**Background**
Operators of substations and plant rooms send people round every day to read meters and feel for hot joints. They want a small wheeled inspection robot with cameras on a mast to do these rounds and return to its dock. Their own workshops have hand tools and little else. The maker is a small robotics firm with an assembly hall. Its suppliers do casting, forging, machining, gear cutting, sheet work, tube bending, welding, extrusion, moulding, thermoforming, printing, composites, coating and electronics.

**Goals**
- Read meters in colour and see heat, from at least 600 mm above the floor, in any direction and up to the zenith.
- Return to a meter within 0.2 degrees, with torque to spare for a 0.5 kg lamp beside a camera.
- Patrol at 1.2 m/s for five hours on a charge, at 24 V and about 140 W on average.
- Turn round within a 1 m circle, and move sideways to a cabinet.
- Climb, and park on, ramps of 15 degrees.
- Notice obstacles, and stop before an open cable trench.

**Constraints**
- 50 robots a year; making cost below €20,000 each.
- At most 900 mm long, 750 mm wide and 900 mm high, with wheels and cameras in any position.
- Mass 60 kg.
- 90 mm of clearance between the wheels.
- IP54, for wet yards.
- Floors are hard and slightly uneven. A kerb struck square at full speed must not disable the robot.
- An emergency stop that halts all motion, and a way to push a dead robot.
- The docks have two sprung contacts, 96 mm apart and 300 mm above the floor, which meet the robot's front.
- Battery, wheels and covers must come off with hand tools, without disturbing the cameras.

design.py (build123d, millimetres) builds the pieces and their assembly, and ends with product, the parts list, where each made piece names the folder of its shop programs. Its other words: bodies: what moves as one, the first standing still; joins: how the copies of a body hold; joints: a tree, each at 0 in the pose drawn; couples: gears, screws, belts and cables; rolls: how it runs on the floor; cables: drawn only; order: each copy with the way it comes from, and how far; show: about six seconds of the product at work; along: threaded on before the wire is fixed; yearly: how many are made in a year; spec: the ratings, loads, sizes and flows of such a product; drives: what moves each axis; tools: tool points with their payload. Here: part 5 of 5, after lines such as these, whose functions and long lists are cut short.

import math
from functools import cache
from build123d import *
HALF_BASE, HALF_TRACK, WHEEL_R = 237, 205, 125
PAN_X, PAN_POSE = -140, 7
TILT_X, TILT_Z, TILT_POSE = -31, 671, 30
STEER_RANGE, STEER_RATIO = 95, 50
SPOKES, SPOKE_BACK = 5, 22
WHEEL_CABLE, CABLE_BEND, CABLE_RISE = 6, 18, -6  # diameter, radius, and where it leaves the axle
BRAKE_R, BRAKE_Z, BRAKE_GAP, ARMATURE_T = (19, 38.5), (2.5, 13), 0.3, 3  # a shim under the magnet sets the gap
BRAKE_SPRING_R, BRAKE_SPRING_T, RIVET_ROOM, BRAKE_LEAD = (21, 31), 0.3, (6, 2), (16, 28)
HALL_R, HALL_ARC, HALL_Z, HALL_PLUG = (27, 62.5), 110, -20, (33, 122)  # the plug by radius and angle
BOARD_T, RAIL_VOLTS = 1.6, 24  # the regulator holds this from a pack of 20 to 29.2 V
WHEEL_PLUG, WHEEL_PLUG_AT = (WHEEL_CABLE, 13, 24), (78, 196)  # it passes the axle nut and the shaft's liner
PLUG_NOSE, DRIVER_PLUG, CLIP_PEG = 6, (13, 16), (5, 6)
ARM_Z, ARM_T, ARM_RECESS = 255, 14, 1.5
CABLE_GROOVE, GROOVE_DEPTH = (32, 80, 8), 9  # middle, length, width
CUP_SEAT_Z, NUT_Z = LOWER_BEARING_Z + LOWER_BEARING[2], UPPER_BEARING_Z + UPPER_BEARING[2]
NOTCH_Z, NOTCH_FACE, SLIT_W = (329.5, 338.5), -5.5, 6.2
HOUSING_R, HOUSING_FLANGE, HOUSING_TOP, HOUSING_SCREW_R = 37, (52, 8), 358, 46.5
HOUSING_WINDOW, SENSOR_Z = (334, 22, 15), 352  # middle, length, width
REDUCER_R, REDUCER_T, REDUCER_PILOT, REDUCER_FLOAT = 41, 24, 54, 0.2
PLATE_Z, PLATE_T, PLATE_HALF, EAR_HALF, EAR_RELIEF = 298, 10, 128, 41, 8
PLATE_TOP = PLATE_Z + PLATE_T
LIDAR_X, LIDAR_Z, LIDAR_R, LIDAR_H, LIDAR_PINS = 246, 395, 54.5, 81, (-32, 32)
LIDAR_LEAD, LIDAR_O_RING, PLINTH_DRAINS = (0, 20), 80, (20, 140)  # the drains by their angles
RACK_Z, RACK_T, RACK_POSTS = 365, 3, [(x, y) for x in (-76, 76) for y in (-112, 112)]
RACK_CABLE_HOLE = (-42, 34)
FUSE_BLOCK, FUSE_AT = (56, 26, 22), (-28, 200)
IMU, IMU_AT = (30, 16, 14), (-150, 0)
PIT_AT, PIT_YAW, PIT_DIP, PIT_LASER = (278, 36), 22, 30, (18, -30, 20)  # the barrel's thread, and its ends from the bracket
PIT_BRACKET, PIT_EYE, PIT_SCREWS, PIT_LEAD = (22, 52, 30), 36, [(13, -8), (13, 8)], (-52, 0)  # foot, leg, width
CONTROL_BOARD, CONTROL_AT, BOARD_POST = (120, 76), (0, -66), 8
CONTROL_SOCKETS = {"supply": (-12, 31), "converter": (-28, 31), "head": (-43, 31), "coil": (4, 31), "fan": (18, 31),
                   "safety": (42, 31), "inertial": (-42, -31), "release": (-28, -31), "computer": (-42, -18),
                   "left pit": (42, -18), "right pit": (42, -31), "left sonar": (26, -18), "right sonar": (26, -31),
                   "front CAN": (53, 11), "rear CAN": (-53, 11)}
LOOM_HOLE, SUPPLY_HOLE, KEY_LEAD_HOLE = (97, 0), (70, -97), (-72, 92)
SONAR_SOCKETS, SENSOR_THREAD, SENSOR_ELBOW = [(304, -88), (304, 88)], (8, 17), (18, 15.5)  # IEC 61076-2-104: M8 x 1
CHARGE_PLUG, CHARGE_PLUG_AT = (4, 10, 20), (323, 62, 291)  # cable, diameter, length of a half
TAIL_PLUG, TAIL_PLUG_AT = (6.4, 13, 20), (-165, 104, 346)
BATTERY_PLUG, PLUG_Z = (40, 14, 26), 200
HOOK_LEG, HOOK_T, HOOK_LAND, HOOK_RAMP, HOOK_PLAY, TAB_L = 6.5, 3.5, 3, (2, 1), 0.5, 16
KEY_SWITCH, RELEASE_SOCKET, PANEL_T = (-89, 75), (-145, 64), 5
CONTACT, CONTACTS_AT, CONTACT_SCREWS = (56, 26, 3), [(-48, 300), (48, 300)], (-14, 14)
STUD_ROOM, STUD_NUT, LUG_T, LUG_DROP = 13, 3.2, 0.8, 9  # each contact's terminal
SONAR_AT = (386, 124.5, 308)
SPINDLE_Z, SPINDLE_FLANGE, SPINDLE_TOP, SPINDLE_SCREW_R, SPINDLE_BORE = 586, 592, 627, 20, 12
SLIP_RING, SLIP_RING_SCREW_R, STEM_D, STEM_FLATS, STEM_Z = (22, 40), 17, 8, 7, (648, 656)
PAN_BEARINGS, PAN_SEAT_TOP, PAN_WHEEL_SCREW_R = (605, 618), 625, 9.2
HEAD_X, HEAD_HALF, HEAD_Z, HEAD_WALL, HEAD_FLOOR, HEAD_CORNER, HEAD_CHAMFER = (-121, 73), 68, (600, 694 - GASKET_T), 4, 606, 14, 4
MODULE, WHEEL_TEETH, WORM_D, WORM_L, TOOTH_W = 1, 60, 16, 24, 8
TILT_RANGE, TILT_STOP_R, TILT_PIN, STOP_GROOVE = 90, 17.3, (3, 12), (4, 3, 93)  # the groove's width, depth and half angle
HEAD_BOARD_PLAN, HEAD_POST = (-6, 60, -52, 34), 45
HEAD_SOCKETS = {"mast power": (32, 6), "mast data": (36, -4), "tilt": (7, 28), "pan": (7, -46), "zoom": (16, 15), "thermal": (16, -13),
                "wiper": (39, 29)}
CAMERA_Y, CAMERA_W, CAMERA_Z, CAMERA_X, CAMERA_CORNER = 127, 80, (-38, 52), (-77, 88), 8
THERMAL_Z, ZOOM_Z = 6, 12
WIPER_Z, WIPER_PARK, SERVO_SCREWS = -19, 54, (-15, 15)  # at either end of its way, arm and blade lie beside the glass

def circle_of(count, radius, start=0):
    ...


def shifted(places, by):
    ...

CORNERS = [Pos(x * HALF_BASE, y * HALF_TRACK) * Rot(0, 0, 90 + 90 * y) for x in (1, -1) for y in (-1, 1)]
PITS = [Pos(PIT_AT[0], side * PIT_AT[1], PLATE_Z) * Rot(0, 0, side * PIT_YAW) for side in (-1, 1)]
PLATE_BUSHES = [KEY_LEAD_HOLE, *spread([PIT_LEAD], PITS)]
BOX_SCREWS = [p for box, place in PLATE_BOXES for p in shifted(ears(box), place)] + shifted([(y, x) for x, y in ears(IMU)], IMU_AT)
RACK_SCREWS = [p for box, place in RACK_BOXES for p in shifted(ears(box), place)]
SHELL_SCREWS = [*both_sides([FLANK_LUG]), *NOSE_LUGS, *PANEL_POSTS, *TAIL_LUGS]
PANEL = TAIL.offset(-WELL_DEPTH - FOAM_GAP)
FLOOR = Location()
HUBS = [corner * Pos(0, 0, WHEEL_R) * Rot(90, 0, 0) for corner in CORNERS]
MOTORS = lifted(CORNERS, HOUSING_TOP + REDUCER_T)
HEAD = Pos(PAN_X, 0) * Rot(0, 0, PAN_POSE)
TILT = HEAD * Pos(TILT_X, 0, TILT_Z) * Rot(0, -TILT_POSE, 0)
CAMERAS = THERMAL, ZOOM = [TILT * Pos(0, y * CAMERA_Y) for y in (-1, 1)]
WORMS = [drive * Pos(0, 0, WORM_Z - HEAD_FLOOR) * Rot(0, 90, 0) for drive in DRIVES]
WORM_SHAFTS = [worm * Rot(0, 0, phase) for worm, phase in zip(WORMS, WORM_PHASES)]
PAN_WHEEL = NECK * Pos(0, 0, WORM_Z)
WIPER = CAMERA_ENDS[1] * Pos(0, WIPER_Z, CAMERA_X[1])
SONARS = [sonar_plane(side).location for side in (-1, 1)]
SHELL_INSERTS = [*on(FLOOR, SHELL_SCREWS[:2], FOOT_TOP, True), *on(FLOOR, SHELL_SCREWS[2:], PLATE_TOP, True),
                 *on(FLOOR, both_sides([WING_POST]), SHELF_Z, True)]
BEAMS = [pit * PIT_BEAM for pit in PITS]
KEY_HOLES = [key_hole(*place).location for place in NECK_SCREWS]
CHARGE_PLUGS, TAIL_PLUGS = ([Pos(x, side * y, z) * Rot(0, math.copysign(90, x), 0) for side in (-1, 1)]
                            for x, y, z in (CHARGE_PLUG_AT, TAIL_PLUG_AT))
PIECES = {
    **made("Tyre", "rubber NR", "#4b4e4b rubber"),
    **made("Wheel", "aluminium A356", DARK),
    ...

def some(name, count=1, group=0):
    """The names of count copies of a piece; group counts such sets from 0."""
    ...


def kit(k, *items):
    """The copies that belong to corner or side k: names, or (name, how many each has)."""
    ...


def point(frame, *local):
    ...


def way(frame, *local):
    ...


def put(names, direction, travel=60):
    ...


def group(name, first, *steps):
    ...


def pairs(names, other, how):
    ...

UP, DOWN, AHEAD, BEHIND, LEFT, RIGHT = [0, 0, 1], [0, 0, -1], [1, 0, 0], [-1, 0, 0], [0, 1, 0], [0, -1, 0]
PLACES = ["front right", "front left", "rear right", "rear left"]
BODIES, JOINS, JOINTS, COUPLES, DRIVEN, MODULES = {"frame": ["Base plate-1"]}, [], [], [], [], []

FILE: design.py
for k, (place, corner, hub) in enumerate(zip(PLACES, CORNERS, HUBS)):
    def one(name):
        return f"{name}-{k + 1}"

    leg, wheel, rotor, steer = f"{place} leg", f"{place} wheel", f"{place} steering rotor", f"{place} steering"
    out, inward = way(hub, 0, 0, 1), way(hub, 0, 0, -1)
    BODIES[leg] = kit(k, "Steering shaft", "Lower bearing inner", "Upper bearing inner", "Lock nut", "Clamp collar", "Clamp screw",
                      "Drive disc", "Disc pin", ("Disc screw", 6), "Steering encoder ring", "Flexspline", "Leg arm", "Leg plate",
                      ("Knee screw", 4), ("Knee dowel", 2), ("Flange screw", 6), "Leg guard", ("Guard screw", 4), "Axle", "Axle key",
                      "Axle washer", "Axle nut", "Potting", "Wheel plug", "Wheel socket", "Wheel clip", "Shaft liner", "Stop pin",
                      "Wheel stator", "Wheel winding", "Brake magnet", "Brake shim", ("Brake screw", 3), "Hall board", ("Hall latch", 3),
                      ("Hall shim", 3), ("Hall screw", 3), "Cover bearing inner", "Drum bearing inner", "Axle shim")
    BODIES[wheel] = kit(k, "Wheel", "Tyre", "Drum", ("Wheel screw", SPOKES), "Wheel rotor", "Motor cover", ("Cover screw", 6),
                        "Cover O-ring", "Axle seal", "Brake spring",
                        "Wheel encoder ring", "Cover bearing outer", "Drum bearing outer", "Brake armature", ("Armature screw", 3))
    BODIES[rotor] = kit(k, "Steering rotor", "Wave generator", "Generator screw")
    JOINS += [[one(a), one(b), how] for a, b, how in (
        ("Tyre", "Wheel", "glue"), ("Wheel rotor", "Drum", "glue"), ("Wheel encoder ring", "Motor cover", "glue"),
        ("Potting", "Axle", "glue"), ("Disc pin", "Drive disc", "press"), ("Driver plug", "Motor driver", "press"),
        ("Wheel clip", "Leg plate", "press"), ("Wheel clip", "Wheel socket", "clamp"),
        ("Clamp collar", "Steering shaft", "clamp"), ("Steering shaft", "Drive disc", "clamp"),
        ("Shaft liner", "Steering shaft", "press"), ("Stop pin", "Steering shaft", "press"),
        ("Drum bearing outer", "Drum", "press"), ("Cover bearing outer", "Motor cover", "press"), ("Axle seal", "Motor cover", "press"),
        ("Lower bearing outer", "Steering housing", "press"), ("Upper bearing outer", "Steering housing", "press"),
        ("Steering seal", "Steering housing", "press"), ("Wheel stator", "Axle", "press"),
        ("Steering encoder ring", "Drive disc", "glue"))]
    JOINS += [*pairs(some("Cap insert", 4, k), one("Collar"), "press"), *pairs(some("Knee dowel", 2, k), one("Leg plate"), "press"),
              *pairs(some("Hall latch", 3, k), one("Wheel stator"), "glue")]
    JOINTS += [{"name": steer, "type": "hinge", "on": "frame", "moves": leg, "at": point(corner, 0, 0, CUP_SEAT_Z), "axis": UP,
                "range": [-STEER_RANGE, STEER_RANGE]},
               {"name": wheel, "type": "hinge", "on": leg, "moves": wheel, "at": point(hub, 0, 0, 0), "axis": LEFT},
               {"name": rotor, "type": "hinge", "on": "frame", "moves": rotor, "at": point(MOTORS[k], 0, 0, 0), "axis": UP}]
    COUPLES += [{"follows": rotor, "drive": steer, "ratio": -STEER_RATIO, "between": kit(k, "Wave generator", "Flexspline"), "unit": True}]
    # On a slope of 15 degrees a wheel takes 5.4 N m, and its brake holds 8. For long stops the wheels are steered crosswise.
    DRIVEN += [{"joint": steer, "by": kit(k, "Steering motor", "Steering rotor"), "rated": 12, "peak": 24, "speed": 120},
               {"joint": wheel, "by": kit(k, "Wheel stator", "Wheel rotor"), "rated": 6, "peak": 15, "speed": 690, "brake": True}]
    MODULES += [
        group(f"{place} stator", one("Axle"), put(one("Axle key"), UP, 15), put(kit(k, "Wheel stator", "Wheel winding"), out),
              put(one("Brake shim"), out), put(one("Brake magnet"), out), put(some("Brake screw", 3, k), inward, 20),
              put(some("Hall latch", 3, k), inward, 15), put(some("Hall shim", 3, k), inward, 15), put(one("Hall board"), inward),
              put(some("Hall screw", 3, k), inward, 15), put(one("Axle shim"), out, 15),
              {"put": [one("Potting")], "in_place": "poured"}),
        group(f"{place} cover", one("Motor cover"), put(kit(k, "Cover bearing outer", "Cover bearing inner"), out, 20),
              put(one("Axle seal"), inward, 15),
              put(one("Wheel encoder ring"), out, 15), put(one("Cover O-ring"), out, 15)),
        group(f"{place} rim", one("Wheel"), put(one("Tyre"), inward, 80)),
        group(f"{place} wheel", one("Drum"), put(kit(k, "Drum bearing outer", "Drum bearing inner"), inward),
              put(kit(k, "Brake armature", "Brake spring"), inward), put(some("Armature screw", 3, k), inward),
              put(one("Wheel rotor"), inward), put(f"@{place} stator", inward, 70), put(f"@{place} cover", inward),
              put(some("Cover screw", 6, k), inward, 20), put(one("Axle washer"), inward, 35)),
        group(f"{place} disc", one("Drive disc"), put(one("Disc pin"), inward, 25)),
        group(f"{place} reducer", kit(k, "Reducer case", "Flexspline"), put(f"@{place} disc", DOWN, 15),
              put(some("Disc screw", 6, k), DOWN, 30), put(one("Steering encoder ring"), DOWN, 20)),
        group(f"{place} motor", kit(k, "Steering motor", "Steering rotor"), put(one("Wave generator"), DOWN, 20),
              put(one("Generator screw"), DOWN, 20)),
        group(f"{place} shaft", one("Steering shaft"), put(one("Stop pin"), inward, 15), put(one("Shaft liner"), DOWN, 70)),
        # Both cones are packed with lithium EP grease, NLGI 2, and the seal's lip is smeared with it.
        # The housing is upside down until the shaft is in, so that the lower cone lies centred in its cup. After the lock nut, the
        # wheel cable goes in, socket first: through the housing's window, down the open shaft, and into the slit.
        group(f"{place} steering", one("Steering housing"), put(kit(k, "Lower bearing outer", "Lower bearing inner"), DOWN),
              put(one("Steering seal"), DOWN, 20), put(kit(k, "Upper bearing outer", "Upper bearing inner"), UP),
              put(f"@{place} shaft", DOWN, 90), put(one("Lock nut"), UP, 40), put(one("Clamp collar"), UP, 25),
              put(f"@{place} reducer", UP, 25), put(one("Clamp screw"), way(corner, -1, 0, 0), 55), put(f"@{place} motor", UP, 20),
              put(some("Motor screw", 4, k), UP, 50), put(one("Angle sensor"), way(corner, 1, 0, 0), 25)),
        group(f"{place} leg", one("Leg plate"), put(some("Knee dowel", 2, k), UP, 12), put(one("Leg arm"), UP, 12),
              put(some("Knee screw", 4, k), UP, 30), put(one("Wheel clip"), inward, 10)),
        group(f"{place} collar", one("Collar"), put(some("Cap insert", 4, k), UP, 10)),
        put(f"@{place} steering", UP, 50), put(some("Housing screw", 4, k), UP, 110),
        put(f"@{place} collar", DOWN, 80), put(some("Collar screw", 4, k), DOWN, 30), put(f"@{place} leg", DOWN, 20),
        put(some("Flange screw", 6, k), DOWN, 30),
        # The motor's lead has its plug from the start: cover, washer and nut pass over it, and only then is it laid up the leg.
        put(f"@{place} wheel", DOWN, 40), put(one("Axle nut"), inward, 20), put(one("Wheel socket"), inward, 20),
        {"put": [one("Wheel plug")], "path": [[0, 0, -8], way(hub, 0, 0, -20)]}, put(one("Leg guard"), inward, 32),
        {"put": some("Guard screw", 4, k), "path": [way(hub, 0, 0, -45), [0, 0, -260]]},
        put(f"@{place} rim", out, 80), put(some("Wheel screw", SPOKES, k), out, 25)]

SIGHT, BACKWARD, CAMERA_UP, CAMERA_DOWN = way(TILT, 1, 0, 0), way(TILT, -1, 0, 0), way(TILT, 0, 0, 1), way(TILT, 0, 0, -1)
SIDEWAYS = [way(HEAD, 0, -1, 0), way(HEAD, 0, 1, 0)]
BODIES["head"] = ["Head body-1", "Head lid-1", "Lid gasket-1", "Head board-1", "Pan seal-1", "Slip ring stem-1", *some("Head post", 4),
                  *some("Board screw", 4, 1), *some("Bracket dowel", 4),
                  *kit(0, ("Lid screw", 4), ("Pan bearing outer", 2), ("Worm bracket", 2), ("Bracket shim", 2), ("Bracket screw", 4),
                       ("Stepper", 2), ("Stepper screw", 8),
                       ("Worm bearing outer", 2), ("Tilt hub", 2), ("Hub screw", 8), ("Tilt bearing outer", 2), ("Tilt seal", 2))]
BODIES["cameras"] = kit(0, "Tilt shaft", "Tilt wheel", "Wheel set screw", ("Tilt bearing inner", 2), ("Camera flange", 2),
                        ("Camera screw", 8), ("Flange set screw", 2), ("Tilt stop pin", 2),
                        "Thermal housing", "Zoom housing", "Thermal cap", "Zoom cap", ("Camera insert", 8), ("Chin screw", 4),
                        ("Rear gasket", 2), ("Rear cap", 2), ("Rear cap screw", 8), "Wiper seal",
                        ("Camera sled", 2), ("Sled screw", 4), "Thermal core", "Zoom camera", ("Core screw", 4), "Germanium window",
                        "Glass window", "Window bezel", ("Bezel screw", 4),
                        "Wiper servo", ("Servo screw", 2), "Thermal shield", "Zoom shield", ("Shield spacer", 8), ("Shield screw", 8))
BODIES["wiper"] = kit(0, "Wiper spline", "Wiper arm", "Wiper blade", "Wiper washer", "Wiper screw")
JOINTS += [{"name": "pan", "type": "hinge", "on": "frame", "moves": "head", "at": point(HEAD, 0, 0, PAN_BEARINGS[1]), "axis": UP},
           {"name": "tilt", "type": "hinge", "on": "head", "moves": "cameras", "at": point(TILT, 0, 0, 0), "axis": SIDEWAYS[0],
            "range": [-TILT_RANGE - TILT_POSE, TILT_RANGE - TILT_POSE]},
           {"name": "wiper", "type": "hinge", "on": "cameras", "moves": "wiper", "at": point(WIPER, 0, 0, 0), "axis": SIGHT,
            "range": [0, 2 * WIPER_PARK]}]
DRIVEN += [{"joint": "wiper", "by": kit(0, "Wiper servo", "Wiper spline"), "rated": 0.15, "peak": 0.3, "speed": 180}]
HEAD_STEPS = []

for k, (axis, name, core, ratio, speed) in enumerate((("pan", "Thermal", "Thermal core-1", -WHEEL_TEETH, 60),
                                                      ("tilt", "Zoom", "Zoom camera-1", WHEEL_TEETH, 40))):
    def one(name):
        return f"{name}-{k + 1}"

    worm, motor_side, tail_side = f"{axis} worm", way(WORMS[k], 0, 0, 1), way(WORMS[k], 0, 0, -1)
    BODIES[worm] = kit(k, "Worm", "Stepper rotor", "Worm set screw", "Worm bearing inner", "Worm nut")
    JOINTS += [{"name": worm, "type": "hinge", "on": "head", "moves": worm, "at": point(WORMS[k], 0, 0, 0), "axis": motor_side}]
    COUPLES += [{"follows": worm, "drive": axis, "ratio": ratio, "between": [one("Worm"), f"{axis.title()} wheel-1"]}]
    # Worm and wheel are coated with synthetic (PAO) gear grease, NLGI 2, of a kind that spares bronze, and so are the seals' lips.
    # 0.25 N m at 600 rpm, through 60:1 and a worm that passes 38 percent, is 5.7 N m.
    DRIVEN += [{"joint": axis, "by": kit(k, "Stepper", "Stepper rotor"), "rated": 4, "peak": 5, "speed": speed}]
    JOINS += [[one("Worm bearing outer"), one("Worm bracket"), "glue"],  # retaining compound, here and in the head
              [one("Pan bearing outer"), "Head body-1", "glue"], [one("Pan bearing inner"), "Pan spindle-1", "press"],
              [one("Tilt bearing outer"), one("Tilt hub"), "press"], [one("Tilt bearing inner"), "Tilt shaft-1", "press"],
              [one("Tilt seal"), one("Tilt hub"), "press"], [one("Tilt stop pin"), one("Camera flange"), "press"],
              *pairs(some("Camera insert", 4, k), f"{name} cap-1", "press")]
    fittings = [put("Germanium window-1", SIGHT, 10)] if k == 0 else [
        put(kit(0, "Wiper servo", "Wiper spline"), BACKWARD), put(some("Servo screw", 2), BACKWARD), put("Window bezel-1", SIGHT, 15),
        put(some("Bezel screw", 4), SIGHT, 15), put("Glass window-1", SIGHT, 10), put("Wiper seal-1", SIGHT, 15), put("@wiper", SIGHT, 10),
        put("Wiper washer-1", SIGHT, 10), put("Wiper screw-1", SIGHT, 10)]
    HEAD_STEPS += [
        group(f"{axis} motor", kit(k, "Stepper", "Stepper rotor"), put(one("Worm"), tail_side, 20),
              put(one("Worm set screw"), way(WORM_SHAFTS[k], 1, 0, 0), 10)),
        group(f"{axis} drive", one("Worm bracket"), put(kit(k, "Worm bearing outer", "Worm bearing inner"), motor_side, 10),
              put(f"@{axis} motor", motor_side, 75), put(some("Stepper screw", 4, k), tail_side, 12), put(one("Worm nut"), tail_side, 10)),
        group(f"{axis} hub", one("Tilt hub"), put(kit(k, "Tilt bearing outer", "Tilt bearing inner"), SIDEWAYS[1 - k], 10),
              put(one("Tilt seal"), SIDEWAYS[k], 10)),
        group(f"{name} sled", one("Camera sled"), put(one("Rear cap"), BACKWARD, 10), put(some("Sled screw", 2, k), SIGHT, 10),
              put(core, CAMERA_UP, 10),
              put(some("Core screw", 2, k), CAMERA_DOWN, 10)),
        group(f"{name} front", f"{name} cap-1", put(some("Camera insert", 2, 2 * k), CAMERA_DOWN, 10),
              put(some("Camera insert", 2, 2 * k + 1), CAMERA_UP, 10), *fittings),
        group(f"{name} camera", f"{name} housing-1", put(one("Camera flange"), SIDEWAYS[1 - k], 10),
              put([*some("Camera screw", 4, k), one("Tilt stop pin")], SIDEWAYS[1 - k], 20),
              put(f"@{name} front", SIGHT), put(some("Chin screw", 2, k), CAMERA_DOWN, 12), put(one("Rear gasket"), BACKWARD, 10),
              put(f"@{name} sled", BACKWARD, 170),
              put(some("Rear cap screw", 4, k), BACKWARD, 15), put(some("Shield spacer", 4, k), CAMERA_UP, 10),
              put(f"{name} shield-1", CAMERA_UP, 50),
              put(some("Shield screw", 4, k), CAMERA_UP, 15))]

INSERTS, SHELL_FIXINGS = some("Shell insert", len(SHELL_INSERTS)), some("Shell screw", len(SHELL_SCREWS))
INSERT_HOSTS = ["Right flank", "Left flank", *["Bonnet"] * 2, *["Tail panel"] * 6, *["Tail bumper"] * 2, "Right wing", "Left wing"]
SEAL_HOSTS = {"Side seal-1": "Right liner", "Side seal-2": "Left liner", "Pod seal-1": "Right liner", "Pod seal-2": "Left liner",
              "Pod seal-3": "Right liner", "Pod seal-4": "Left liner", "Nose seal-1": "Base plate", "Deck seal-1": "Bonnet",
              "Tail seal-1": "Tail bumper", "Panel seal-1": "Tail panel", "Mast seal-1": "Mast back", "Lidar seal-1": "Lidar plinth"}
JOINS += [*([insert, f"{host}-1", "press"] for insert, host in zip(INSERTS, INSERT_HOSTS)),
          *([seal, f"{host}-1", "glue"] for seal, host in SEAL_HOSTS.items()),
          ["Battery plug-1", "Battery-1", "press"],  # the plug also latches
          *pairs(kit(0, ("Belly nut", 6), ("Door nut", 8), ("Hatch nut", 8), ("Wing standoff", 2), "Catch nut"), "Belly box-1", "press"),
          *pairs(["Left flank-1", "Right flank-1"], "Bonnet-1", "glue"), *pairs(["Left wing-1", "Right wing-1"], "Deck-1", "glue"),
          *([plate, side, "weld"] for plate in kit(0, "Mast back", "Mast front", "Mast foot", "Mast cap") for side in some("Mast side", 2)),
          *pairs(kit(0, "Mast back", "Mast front"), "Mast cap-1", "weld"),  # the seam runs all round the cap, and keeps the rain out
          *pairs(kit(0, "Battery bush", "Supply bush", ("Plate bush", len(PLATE_BUSHES))), "Base plate-1", "press"),
          *pairs(kit(0, ("Fuse nut", 4), ("Panel nut", 2)), "Fuse panel-1", "press"), ["Lidar bush-1", "Lidar bridge-1", "press"],
          *pairs(some("Mast plug", 4), "Mast front-1", "press"), *pairs(some("Neck dowel", 2), "Mast cap-1", "press"),
          *pairs(some("Bracket dowel", 4), "Head body-1", "press"), *pairs(some("Charge clip", 2), "Base plate-1", "press"),
          ["Tail clip-1", "Right liner-1", "glue"], ["Tail clip-2", "Left liner-1", "glue"],
          *([f"{lead} clip-{k}", f"{lead} socket-{k}", "clamp"] for lead in ("Charge", "Tail") for k in (1, 2)),
          *pairs(kit(0, "Rack bush", ("Rack nut", len(RACK_SCREWS))), "Rack-1", "press"),
          *pairs(some("Belly bush", 2), "Belly front-1", "press"),
          ["Pan seal-1", "Head body-1", "press"], ["Germanium window-1", "Thermal cap-1", "glue"],
          *pairs(["Glass window-1", "Window bezel-1"], "Zoom cap-1", "glue"),
          ["Wiper blade-1", "Wiper arm-1", "snap"], ["Wiper seal-1", "Window bezel-1", "press"]]
PANEL_UP, PANEL_DOWN = list(PANEL.z_dir), list(-PANEL.z_dir)
ORDER = [
    {"put": ["Base plate-1"]},
    put(["Right rail-1", "Left rail-1"], DOWN, 10), put(some("Rail screw", 4), DOWN, 30),
    group("fuse panel", "Fuse panel-1", put(some("Panel nut", 2), UP, 10), put(some("Fuse nut", 4), LEFT, 10),
          put(["Main breaker-1", "Bus block-1"], RIGHT, 30), put(some("Fuse screw", 4), RIGHT, 30)),
    group("belly", "Belly box-1",
          *({"put": some("Belly nut", 6)[k::2], "path": [[0, 0, -10], [0, inward, 0], [0, 0, 40]]} for k, inward in enumerate((60, -60))),
          *({"put": some("Door nut", 2, k), "path": [[10 if k < 2 else -10, 0, 0], [0, 60 - 120 * (k % 2), 0], [0, 0, 140]]}
            for k in range(4)),
          *({"put": kit(k, ("Hatch nut", 4), "Wing standoff"), "path": [[0, inward, 0], [0, 0, 140]]} for k,
            inward in enumerate((60, -60))),
          {"put": ["@fuse panel"], "path": [[0, 60, 0], [0, 0, 160]]}, put(some("Panel screw", 2), DOWN, 12),
          put("Belly front-1", AHEAD, 10), put(some("Belly bush", 2), AHEAD, 12), put("Belly cowl-2", AHEAD, 10),
          put(some("Door screw", 4, 1), AHEAD, 12),
          put("Catch nut-1", DOWN, 10), put("Side hatch-1", RIGHT, 10), put(some("Hatch screw", 4), RIGHT, 12)),
    *(group(f"{name} liner", f"{name} liner-1", put([f"Side seal-{k + 1}", *some("Pod seal", 4)[k::2]], outward, 10))
      for k, (name, outward) in enumerate((("Right", RIGHT), ("Left", LEFT)))),
    put("@Right liner", UP), put("@Left liner", UP), put(some("Liner screw", 8), UP),
    put("@belly", DOWN, 20), put(some("Belly screw", 6), UP, 60),
    *MODULES,
    put(kit(0, ("Fan guard", 2), "Battery bush", "Supply bush", ("Plate bush", len(PLATE_BUSHES)), ("Sonar socket", 2), "Nose seal"), UP),
    put(kit(0, ("Motor driver", 4), "Contactor", "Safety relay", "Inertial unit", "Fan"), UP),
    put(kit(0, ("Box screw", len(BOX_SCREWS)), ("Fan screw", 4), ("Outlet screw", 4)), UP),
    *(step for k, beam in enumerate(BEAMS) for step in (
        group(f"laser {k + 1}", f"Laser bracket-{k + 1}", put(f"Pit laser-{k + 1}", way(beam, 0, 0, -1), 30),
              put(f"Laser nut-{k + 1}", way(beam, 0, 0, -1), 35), put(f"Laser nut-{k + 3}", way(beam, 0, 0, 1), 25)),
        put(f"@laser {k + 1}", DOWN, 10), put(some("Laser screw", 2, k), DOWN, 30))),
    put(some("Board post", 4) + some("Rack post", 4), UP, 15), put("Control board-1", UP), put(some("Board screw", 4), UP, 15),
    # The loom on the base plate is plugged in now, the safety relay's leads with it; its free ends have the in-line sockets.
    put(some("Tail clip", 2), UP, 30), put("Tail socket-1", LEFT, 20), put("Tail socket-2", RIGHT, 20),
    put(some("Charge clip", 2), DOWN, 15), put(some("Charge socket", 2), DOWN, 30),
    group("rack", "Rack-1", put(some("Rack nut", len(RACK_SCREWS)), DOWN, 10)),
    put("@rack", UP), put(kit(0, ("Rack screw", 4), "Rack bush"), UP, 15), put(kit(0, "Computer", "Router", "Converter", "Regulator"), UP),
    put(some("Unit screw", len(RACK_SCREWS)), UP),
    group("lidar", "Lidar plinth-1", put("Lidar O-ring-1", UP, 25), put(kit(0, "Lidar base", "Lidar window", "Lidar cap"), UP, 25),
          put("Lidar bridge-1", DOWN, 10), put(kit(0, "Lidar screw", "Lidar bush"), DOWN, 20),
          {"put": ["Lidar seal-1"], "in_place": "wound"}),
    put("@lidar", UP), put(some("Bridge screw", 4), UP, 15),
    *({"put": some("Driver plug", 2, k), "path": [[out, 0, 0], [0, 0, 40]]} for k, out in enumerate((5, -5))),
    group("tail bumper", "Tail bumper-1", put(INSERTS[10:12], DOWN, 30), put("Tail seal-1", UP, 20)),
    put("@tail bumper", BEHIND, 100), put(SHELL_FIXINGS[10:], DOWN, 20),
    group("tail panel", "Tail panel-1", put(INSERTS[4:10], DOWN, 10),
          put(kit(0, "Stop button", "Power button", "Key switch", "Release socket", "Panel seal"), PANEL_UP),
          put("Stop button nut-1", PANEL_DOWN, 50),
          put(some("Switch nut", 3), PANEL_DOWN, 25), put(some("Antenna", 2), UP, 30), put(some("Antenna nut", 2), DOWN, 12)),
    put("@tail panel", UP), put(SHELL_FIXINGS[4:10], DOWN, 20),
    {"put": some("Tail plug", 2), "path": [[-8, 0, 0], [0, 0, 30]]},
    put(some("Steering cap", 4), UP, 80), put(some("Cap screw", 16), UP, 15),
    group("mast", "Mast side-1", put(kit(0, "Mast back", "Mast front"), LEFT, 10), put("Mast side-2", LEFT, 10),
          put("Mast foot-1", DOWN, 10), put("Mast cap-1", UP, 10), put(some("Neck dowel", 2), UP, 12),
          {"put": ["Mast seal-1"], "in_place": "wound"}),
    put("@mast", UP, 130), put(some("Mast screw", 4), DOWN, 25),
    group("wiper", "Wiper arm-1", put("Wiper blade-1", BACKWARD, 5)),
    *HEAD_STEPS,
    group("head body", "Head body-1", put(some("Bracket dowel", 4), DOWN, 15),
          put(kit(1, "Pan bearing outer", "Pan bearing inner"), DOWN, 30), put("Pan spacer-1", DOWN, 30),
          put(kit(0, "Pan bearing outer", "Pan bearing inner"), DOWN, 30), put("Pan seal-1", DOWN, 10)),
    # The head is built, wired and tried on the bench; its lid is closed after the cameras' leads are plugged in.
    group("head", "Pan base-1", put("Pan spindle-1", DOWN), put(some("Spindle screw", 4), DOWN, 35), put("@head body", UP, 35),
          put(some("Bracket shim", 2), UP, 100), put("@pan drive", UP, 100), put("@tilt drive", UP, 100),
          put(some("Bracket screw", 4), UP, 100),
          {**put("Pan wheel-1", UP, 80), "lead": math.pi * WHEEL_TEETH * WORM_D, "at": point(PAN_WHEEL, 0, 0, 0)},
          put(some("Pan wheel screw", 3), UP, 110),
          put(kit(0, "Slip ring", "Slip ring stem"), DOWN, 100), put(some("Slip ring screw", 2), DOWN, 50),
          put("Tilt wheel-1", UP, 70), put("Tilt shaft-1", SIDEWAYS[0], 170), put("@pan hub", SIDEWAYS[0], 35),
          put("@tilt hub", SIDEWAYS[1], 35), put(some("Hub screw", 4), SIDEWAYS[0], 15), put(some("Hub screw", 4, 1), SIDEWAYS[1], 15),
          put("Wheel set screw-1", SIGHT, 15),
          put(some("Head post", 4), UP, 100), put("Head board-1", UP, 60), put(some("Board screw", 4, 1), UP, 60),
          put("@Thermal camera", SIDEWAYS[0], 20), put("@Zoom camera", SIDEWAYS[1], 20), put(some("Flange set screw", 2), SIGHT, 20),
          put("Lid gasket-1", UP, 20), put("Head lid-1", UP, 20), put(some("Lid screw", 4), UP, 25)),
    put("@head", UP, 30), put(some("Neck screw", 4), DOWN, 110), put(some("Mast plug", 4), way(KEY_HOLES[0], 0, 0, 1), 10),
    # The shells go on after mast, head and lidar, so that they come off with these in place.
    group("black shell", "Bonnet-1", put("Left flank-1", LEFT, 10), put("Right flank-1", RIGHT, 10), put(INSERTS[:4], DOWN, 10),
          put("Deck seal-1", UP, 10)),
    {"put": ["@black shell"], "path": [[0, 0, 115], [550, 0, 0]]}, put(SHELL_FIXINGS[:4], DOWN, 20),
    group("white shell", "Deck-1", put("Left wing-1", LEFT, 20), put("Right wing-1", RIGHT, 20), put(INSERTS[12:], DOWN, 10)),
    {"put": ["@white shell"], "path": [[-HOOK_LAND, 0, 0], [-2.5, 0, 1], [0, 0, 7.5], [25.5, 0, 23.5], [130, 0, 122], [550, 0, 0]]},
    put(some("Tail screw", 2), DOWN, 60), put("Wing screw-1", RIGHT, 15), put("Wing screw-2", LEFT, 15),
    *(group(f"contact {k}", f"Charging contact-{k}", put(f"Terminal screw-{k}", AHEAD, 15), put(f"Terminal nut-{k}", BEHIND, 12))
      for k in (1, 2)),
    group("front bumper", "Front bumper-1", put("@contact 1", AHEAD, 12), put("@contact 2", AHEAD, 12),
          put(some("Contact screw", 4), AHEAD, 15), put(kit(0, ("Contact washer", 4), ("Cable lug", 2)), BEHIND, 8),
          put(some("Contact nut", 4) + some("Terminal nut", 2, 1), BEHIND, 8),
          *(step for k in (0, 1) for step in (put(f"Sonar-{k + 1}", way(SONARS[k], 0, 0, 1), 15),
                                              put(f"Sonar nut-{k + 1}", way(SONARS[k], 0, 0, -1), 12)))),
    put("@front bumper", AHEAD, 80), put(some("Bumper screw", 4), DOWN, 25),
    put(some("Sonar plug", 2), DOWN, 30), {"put": some("Charge plug", 2), "path": [[8, 0, 0], [0, 0, -30]]},
    group("battery", "Battery tray-1", put("Battery-1", UP, 10), put("Battery handle-1", BEHIND, 10),
          put(some("Battery screw", 2), BEHIND, 50)),
    put("@battery", BEHIND, 230), put("Catch screw-1", DOWN, 15), put("Belly cowl-1", BEHIND, 45), put(some("Door screw", 4), BEHIND, 12),
    put("Battery plug-1", LEFT, 60), put("Side hatch-2", LEFT, 10), put(some("Hatch screw", 4, 1), LEFT, 12)]


def run(body, frame, radius, *corners):
    """Points and directions along straights that are joined by bends of that radius."""
    points = [Vector(*c) for c in corners]
    ways = [(b - a).normalized() for a, b in zip(points, points[1:])]
    stations = [(points[0], ways[0])]
    for corner, before, after in zip(points[1:], ways, ways[1:]):
        tangent = radius * math.tan(math.radians(before.get_angle(after)) / 2)
        stations += [(corner - before * tangent, before), (corner + after * tangent, after)]
    stations.append((points[-1], ways[-1]))
    kept = [s for s, following in zip(stations, stations[1:]) if (following[0] - s[0]).length > 0.5] + stations[-1:]
    return [[body, point(frame, *p), way(frame, *d)] for p, d in kept]


def cable(d, *runs, finish="black rubber"):
    return {"d": d, "finish": finish, "through": [station for part in runs for station in part]}


def wire(d, *corners, body="frame", frame=FLOOR, finish="black rubber"):
    return cable(d, run(body, frame, 3.3 * d, *corners), finish=finish)


def plug(socket, height):
    """The last two corners of a lead that comes down from that height to the control board."""
    x, y = shifted([CONTROL_SOCKETS[socket]], CONTROL_AT)[0]
    return (x, y, height), (x, y, PLATE_TOP + BOARD_POST + BOARD_T + 2)


def in_line(half, size, frame, beside=0):
    """The two corners of a lead that runs into one half of an in-line connector: outside it, and inside. half: 1 is the plug."""
    return [point(frame, 0, beside, half * (size[2] + beyond)) for beyond in (10, -4)]


def head_plug(socket, height):
    return (*HEAD_SOCKETS[socket], height), (*HEAD_SOCKETS[socket], HEAD_FLOOR + HEAD_POST + BOARD_T + 2)


def up_the_mast(d, offset, *start, finish="black rubber"):
    """One of three leads that climb the mast side by side to the slip ring's plug."""
    (x, y), z = offset, start[-1][2]
    climb = [(-205, y, z), (-285 + x, y, z), (-285 + x, y, 420), (PAN_X + x, y, 534), (PAN_X + x, y, SPINDLE_Z - SLIP_RING[1])]
    return wire(d, *start, *climb, finish=finish)


#   24 V power, 29.2 V when full: pack (own fuse) - plug - 40 A breaker - four 15 A fuses - four-pole contactor - four drivers.
#   24 V control, regulated, 6 A: breaker - 10 A fuse - regulator - control board - converter. Breaker and fuses lie behind the right
#     hatch. Self-resetting fuses on the board: 2 A for safety relay, contactor, fan and pit lasers, 2 A for the four brakes, 1.1 A for
#     the head's cameras and controller, 1.5 A for the head's drives. Every fuse lies at the start of its lead.
#   12 V, 8 A, from the fused converter: computer (and by its powered port the lidar), router.
#   5 V, 0.5 A, from the control board: controller, inertial unit, sonars. Each driver gives 5 V to its encoders.
#   In the head: 12 V, 1 A for the cameras and 3.3 V for the controller; from the drives' rail, the steppers and 5 V, 1 A for the wiper.
# On and off: the key switch works the pack's remote switch. The charging contacts reach the pack by its diode: dead off the dock.
# Each corner's driver: channel 1 - wheel cable - hub motor, brake, Hall board and encoder; channel 2 - steering motor
#   with its encoder; a third lead - absolute angle sensor. The drivers hang on one line from the control board, which carries CAN,
#   safe torque off, brake release and the brakes' regulated supply. The computer has one RS-485 line to the control board and one to
#   the head. CAN ends at the two left drivers: their terminators are switched on, those of the right ones off.
# The wheel cable is loose FEP cores between its socket on the leg and its plug at the driver. They slide in the shaft's liner and
#   twist over all 450 mm, loop included.
# The bumper unplugs from below, at the sonars' sockets and the charging leads; the tail panel unplugs behind the rack.
# Stop: the red button's two contacts go to the safety relay. Its three contacts drop the contactor, the drivers' safe torque off and
#   the head's drive rail; the brakes close, while computer and cameras stay on. The blue button resets it, but only if the
#   contactor's mirror contact shows that it has opened. The controller can also drop the contactor.
# Pits: the lasers warn 450 mm ahead of the tyres; from 1.5 m/s the brakes need 300. Backward and sideways the robot only creeps.
# A dead robot: 24 V from outside on the tail's socket opens the four brakes for as long as it is plugged in.
# Up the mast and through the slip ring: both 24 V rails, Ethernet from the router and RS-485 from the computer. The head board drives
#   the steppers and the wiper's servo, reads the encoders, and passes power and Ethernet to the cameras.
LOW, HIGH, RED = PLATE_TOP + 14, RACK_Z + RACK_T + 14, "#b3261e rubber"  # heights of the sockets on the plate and on the rack
CABLES = [
    wire(8, (20, 100, PLUG_Z - 7), (104, 100, PLUG_Z - 7), (104, -112, PLUG_Z - 7), (48, -112, PLUG_Z - 7), finish=RED),
    wire(8, (12, -112, FUSE_AT[1]), (0, -112, FUSE_AT[1]), finish=RED),
    wire(11, (-12, -113, 213), (-12, -113, 252), (LOOM_HOLE[0], -113, 252), (*LOOM_HOLE, 252), (*LOOM_HOLE, 347), (29, 0, 347), finish=RED),
    wire(4, (-44, -113, 213), (-44, -113, 266), (*SUPPLY_HOLE, 266), (*SUPPLY_HOLE, 341), (165, -98, 341), (165, -82, HIGH),
         (146, -82, HIGH), finish=RED),
    wire(4, (62, -54, HIGH), (30, -54, HIGH), *plug("supply", HIGH), finish=RED),
    wire(2.5, point(PANEL.location, *KEY_SWITCH, -26), point(PANEL.location, *KEY_SWITCH, -36), (-237, 86, 351), (-222, 86, 351),
         *in_line(1, TAIL_PLUG, TAIL_PLUGS[1], 1.6)),
    wire(2.5, *in_line(-1, TAIL_PLUG, TAIL_PLUGS[1], 1.6)[::-1], (-105, 92, 350), (*KEY_LEAD_HOLE, 350), (*KEY_LEAD_HOLE, 288),
         (-72, 101, 278), (-72, 101, PLUG_Z), (-20, 101, PLUG_Z)),
    wire(3, (CONTROL_SOCKETS["coil"][0], -12, 346), *plug("coil", 346)),
    wire(3, (20, 40, 346), (20, 64.5, 346)),
    wire(4, (38, 76, 336), (54, 76, 336), *plug("safety", 336)),
    wire(4, (-62, 34, HIGH), (*RACK_CABLE_HOLE, HIGH), (*RACK_CABLE_HOLE, 346), (-42, 0, 346), *plug("converter", 346), finish=RED),
    wire(3, (-62, 62, HIGH), (-17, 61, HIGH)),
    wire(3, (-146, 34, HIGH), (-160, 34, HIGH), (-160, -27, HIGH), (-146, -27, HIGH)),
    wire(3, (-17, 19, HIGH), (-27, 19, HIGH), (-50, -27, HIGH), (-62, -27, HIGH)),
    wire(3, (-17, 5, HIGH), (-27, 5, HIGH), *plug("computer", HIGH)),
    wire(5, (LIDAR_X, LIDAR_LEAD[1], LIDAR_Z), (LIDAR_X, LIDAR_LEAD[1], 366), (190, 20, 366), (165, 19, HIGH), (141, 19, HIGH)),
    wire(3, (-268, -77, 347), (-222, -77, 347), *in_line(1, TAIL_PLUG, TAIL_PLUGS[0], 1.6)),
    wire(3, *in_line(-1, TAIL_PLUG, TAIL_PLUGS[0], 1.6)[::-1], (-128, -70, 346), (-86, 82, 346), (-38, 82, 346)),
    wire(3, (-333, -69, 338), (-322, -70, 332), (-282, -70, 332), (-260, -83, 332), (-222, -83, 332),
         *in_line(1, TAIL_PLUG, TAIL_PLUGS[0], -1.6)),
    wire(3, *in_line(-1, TAIL_PLUG, TAIL_PLUGS[0], -1.6)[::-1], (-117, -88, 342), (-62, 70, 342), (-38, 70, 342)),
    wire(3, (-333, 69, 338), (-322, 70, 332), (-282, 70, 332), (-260, 78.4, 332), (-222, 78.4, 332),
         *in_line(1, TAIL_PLUG, TAIL_PLUGS[1], -1.6)),
    wire(3, *in_line(-1, TAIL_PLUG, TAIL_PLUGS[1], -1.6)[::-1], (-122, 82, 351), (-58, -97, 351), *plug("release", 351)),
    wire(3, (-146, -69, HIGH), (-175, -69, HIGH), (-200, -77, 362), (-261, -77, 362), (-261, -77, 379)),
    wire(3, (-146, -55, HIGH), (-176, -55, HIGH), (-186, 0, 395), (-200, 77, 362), (-261, 77, 362), (-261, 77, 379)),
    wire(2.5, (291, -10, 316), (88, -10, 316), (72, -10, 330), *plug("fan", 330)),
    wire(2.5, (*IMU_AT, LOW), (*IMU_AT, 338), (-65, 0, 338), (-65, -97, 338), *plug("inertial", 338)),
    up_the_mast(4.5, (0, -2.6), (-146, -41, HIGH), (-175, -41, HIGH)),
    up_the_mast(4, (-4, 2.6), *plug("head", 355.5)[::-1], (-110, 2.6, 355.5), finish=RED),
    up_the_mast(2.5, (4, 2), (-17, 33, HIGH), (-27, 33, HIGH), (-58, 0, HIGH), (-90, 0, HIGH + 6)),
    *(wire(3, (0, y, STEM_Z[1]), (0, y, 680), *head_plug(socket, 680), body="head", frame=HEAD)
      for y, socket in ((1.6, "mast power"), (-1.6, "mast data"))),
    wire(3, (-62, -46, 654), (-62, -46, 689), *head_plug("pan", 689), body="head", frame=HEAD),
    wire(3, (-85, 28, 654), (-85, 28, 689), *head_plug("tilt", 689), body="head", frame=HEAD),
    cable(2.5, run("head", HEAD, 10, *head_plug("wiper", 686)[::-1], (20, 21, 686), (2, 21, 686)),
          run("cameras", TILT, 8, (16, 21, -2), (0, 21, -2), (0, CAMERA_Y - 30.5, -2), (30, CAMERA_Y - 30.5, WIPER_Z),
              (68, CAMERA_Y - 30.5, WIPER_Z), (68, CAMERA_Y - 11.5, WIPER_Z)))]
for side, hand, name, end in ((-1, "right", "thermal", CAMERA_Y - 22), (1, "left", "zoom", CAMERA_Y - 25)):
    entry, pit, beam = HEAD_SOCKETS[name][1], PITS[side > 0], BEAMS[side > 0]
    riser, lug = point(pit, *PIT_LEAD, 0)[:2], (side * CONTACTS_AT[1][0], CONTACTS_AT[1][1] - LUG_DROP)
    sonar, (x, y), charge, elbow = SONARS[side > 0], SONAR_SOCKETS[side > 0], CHARGE_PLUGS[side > 0], PLATE_Z - SENSOR_ELBOW[1]
    CABLES += [
        cable(3, run("head", HEAD, 10, *head_plug(name, 689)[::-1], (2, entry, 689)),
              run("cameras", TILT, 10, (16, entry, 1.5), (0, entry, 1.5), (0, side * end, 1.5))),
        wire(4, (398, *lug), (385, *lug), *in_line(1, CHARGE_PLUG, charge), finish=RED),
        wire(4, *in_line(-1, CHARGE_PLUG, charge)[::-1], (175, side * 62, 291), (145, side * 62, 266),
             (103 - side * 5, side * 62, 266), (103 - side * 5, 100.5 - side * 3.5, 252 + side * 14),
             (103 - side * 5, 100.5 - side * 3.5, PLUG_Z + 7), (20, 100.5 - side * 3.5, PLUG_Z + 7), finish=RED),
        wire(2.5, point(sonar, 0, 0, -13), point(sonar, 0, 0, -23), point(sonar, elbow - SONAR_AT[2], 0, -23),
             (x + SENSOR_ELBOW[0] + 12, y, elbow), (x + SENSOR_ELBOW[0] - 4, y, elbow)),
        wire(2.5, (x, y, PLATE_TOP + 5), (x, y, 347 + 2 * side), (120, side * 84, 347 + 2 * side),
             *([(112, -30, 349), (62, -42, 349)] if side > 0 else [(90, -90.5, 345), (38, -90.5, 345)]),
             *plug(f"{hand} sonar", 347 + 2 * side)),
        wire(2.5, point(beam, 0, 0, PIT_LASER[1]), point(beam, 0, 0, PIT_LASER[1] - 9.3), (*riser, 353), (120, side * 14 - 76, 353),
             (56, side * 6.5 - 84, 353), *plug(f"{hand} pit", 353)),
        wire(3, (side * 88, -55, LOW), (side * 76, -55, LOW), (side * 76, -55, 343), *plug("front CAN" if side > 0 else "rear CAN", 343)),
        wire(3, *((side * x, y, z) for x, y, z in ((88, -69, LOW), (76, -69, LOW), (76, -69, 361), (76, 69, 361), (76, 69, LOW),
                                                   (88, 69, LOW)))),
        wire(5, *((side * x, y, LOW) for x, y in ((33, 7), (58, 7), (70, -41), (88, -41))), finish=RED),
        wire(5, *((side * x, y, LOW) for x, y in ((33, 21), (58, 21), (70, 41), (88, 41))), finish=RED)]

for place, corner, hub, ahead in zip(PLACES, CORNERS, HUBS, (-1, 1, 1, -1)):
    def to_driver(x, plug_length=0):
        y = 136 - ahead * x * 14 / 12
        return (x, y, LOW), ((41 - plug_length) * ahead, y, LOW)

    GROOVE_Z, NOTCH_MIDDLE, PLUG_L, (PLUG_Y, PLUG_FACE) = ARM_Z + ARM_T - GROOVE_DEPTH + 3.2, NOTCH_Z[1] - 3.5, WHEEL_PLUG[2], WHEEL_PLUG_AT
    LOOP, (HALL_SOCKET,) = [(0, 100, LOW), (0, 100, 380), (0, 136, 380)], circle_of(1, *HALL_PLUG)
    CABLES += [
        cable(WHEEL_CABLE,
              run(f"{place} leg", corner, CABLE_BEND, (0, -CABLE_RISE, WHEEL_R + 26), (0, -CABLE_RISE, WHEEL_R), (0, 84, WHEEL_R),
                  (0, 84, 148), (0, PLUG_Y, 166), (0, PLUG_Y, PLUG_FACE - PLUG_L + 4))),
        cable(WHEEL_CABLE,
              run(f"{place} leg", corner, CABLE_BEND, (0, PLUG_Y, PLUG_FACE + PLUG_L - 4), (0, PLUG_Y, GROOVE_Z), (0, 0, GROOVE_Z),
                  (0, 0, GROOVE_Z + CABLE_BEND + 2)),
              run("frame", corner, CABLE_BEND, (0, -3.8, 314), (0, -3.8, NOTCH_MIDDLE), (0, 28, NOTCH_MIDDLE), (0, 54, LOW), *LOOP,
                  *to_driver(0, DRIVER_PLUG[1] - 4))),
        wire(4, (-12, 42.5, HOUSING_TOP + REDUCER_T + 8), (-12, 42.5, LOW), *to_driver(-12), frame=corner),
        wire(2, (44, 0, SENSOR_Z - 4.5), (44, 0, 323), (44, 20, 323), (30, 40, 323), (12, 52, LOW), *to_driver(12), frame=corner),
        wire(2, (*HALL_SOCKET, HALL_Z + 3), (*HALL_SOCKET, -5), (-9, HALL_SOCKET[1], -5), body=f"{place} leg", frame=hub),
        wire(2, (9, 28, -9), (*BRAKE_LEAD, -9), (*BRAKE_LEAD, BRAKE_Z[0]), body=f"{place} leg", frame=hub)]

SPIN_ANGLE = math.degrees(math.atan(HALF_BASE / HALF_TRACK))


def steering(*angles):
    return {f"{place} steering": angle for place, angle in zip(PLACES, angles)}


product = {
    "name": "Four-wheel steered inspection robot",
    "yearly": 50,
    "pieces": PIECES, "bodies": BODIES, "joins": JOINS, "joints": JOINTS, "couples": COUPLES, "drives": DRIVEN, "cables": CABLES,
    "order": ORDER,
    "rolls": {"along": AHEAD, "wheels": [[f"{place} wheel", f"Tyre-{k + 1}"] for k, place in enumerate(PLACES)]},
    # It carries no load: the half kilogram is an allowance for a lamp or a heavier camera
    "tools": [{"on": "Zoom camera-1", "at": point(ZOOM, 20, 0, ZOOM_Z), "payload_kg": 0.5}],
    "show": [{"move": {"roll": 500, "tilt": -TILT_POSE}, "seconds": 1.6},
             {"move": {"pan": -100, "tilt": 35, **steering(SPIN_ANGLE, -SPIN_ANGLE, -SPIN_ANGLE, SPIN_ANGLE)}, "seconds": 1.6},
             {"move": {"wiper": 2 * WIPER_PARK}, "seconds": 0.4},
             {"move": {"wiper": 0, "pan": 85, "tilt": -55, **steering(90, -90, -90, 90)}, "seconds": 2},
             {"move": {"pan": 0, "tilt": 0, **steering(0, 0, 0, 0)}, "seconds": 1.4},
             {"move": {"roll": 0}, "seconds": 1.2}],
    "spec": {"grams": 60000, "volts": 24, "watts": 140, "ip": 54, "run_hours": 5},
}
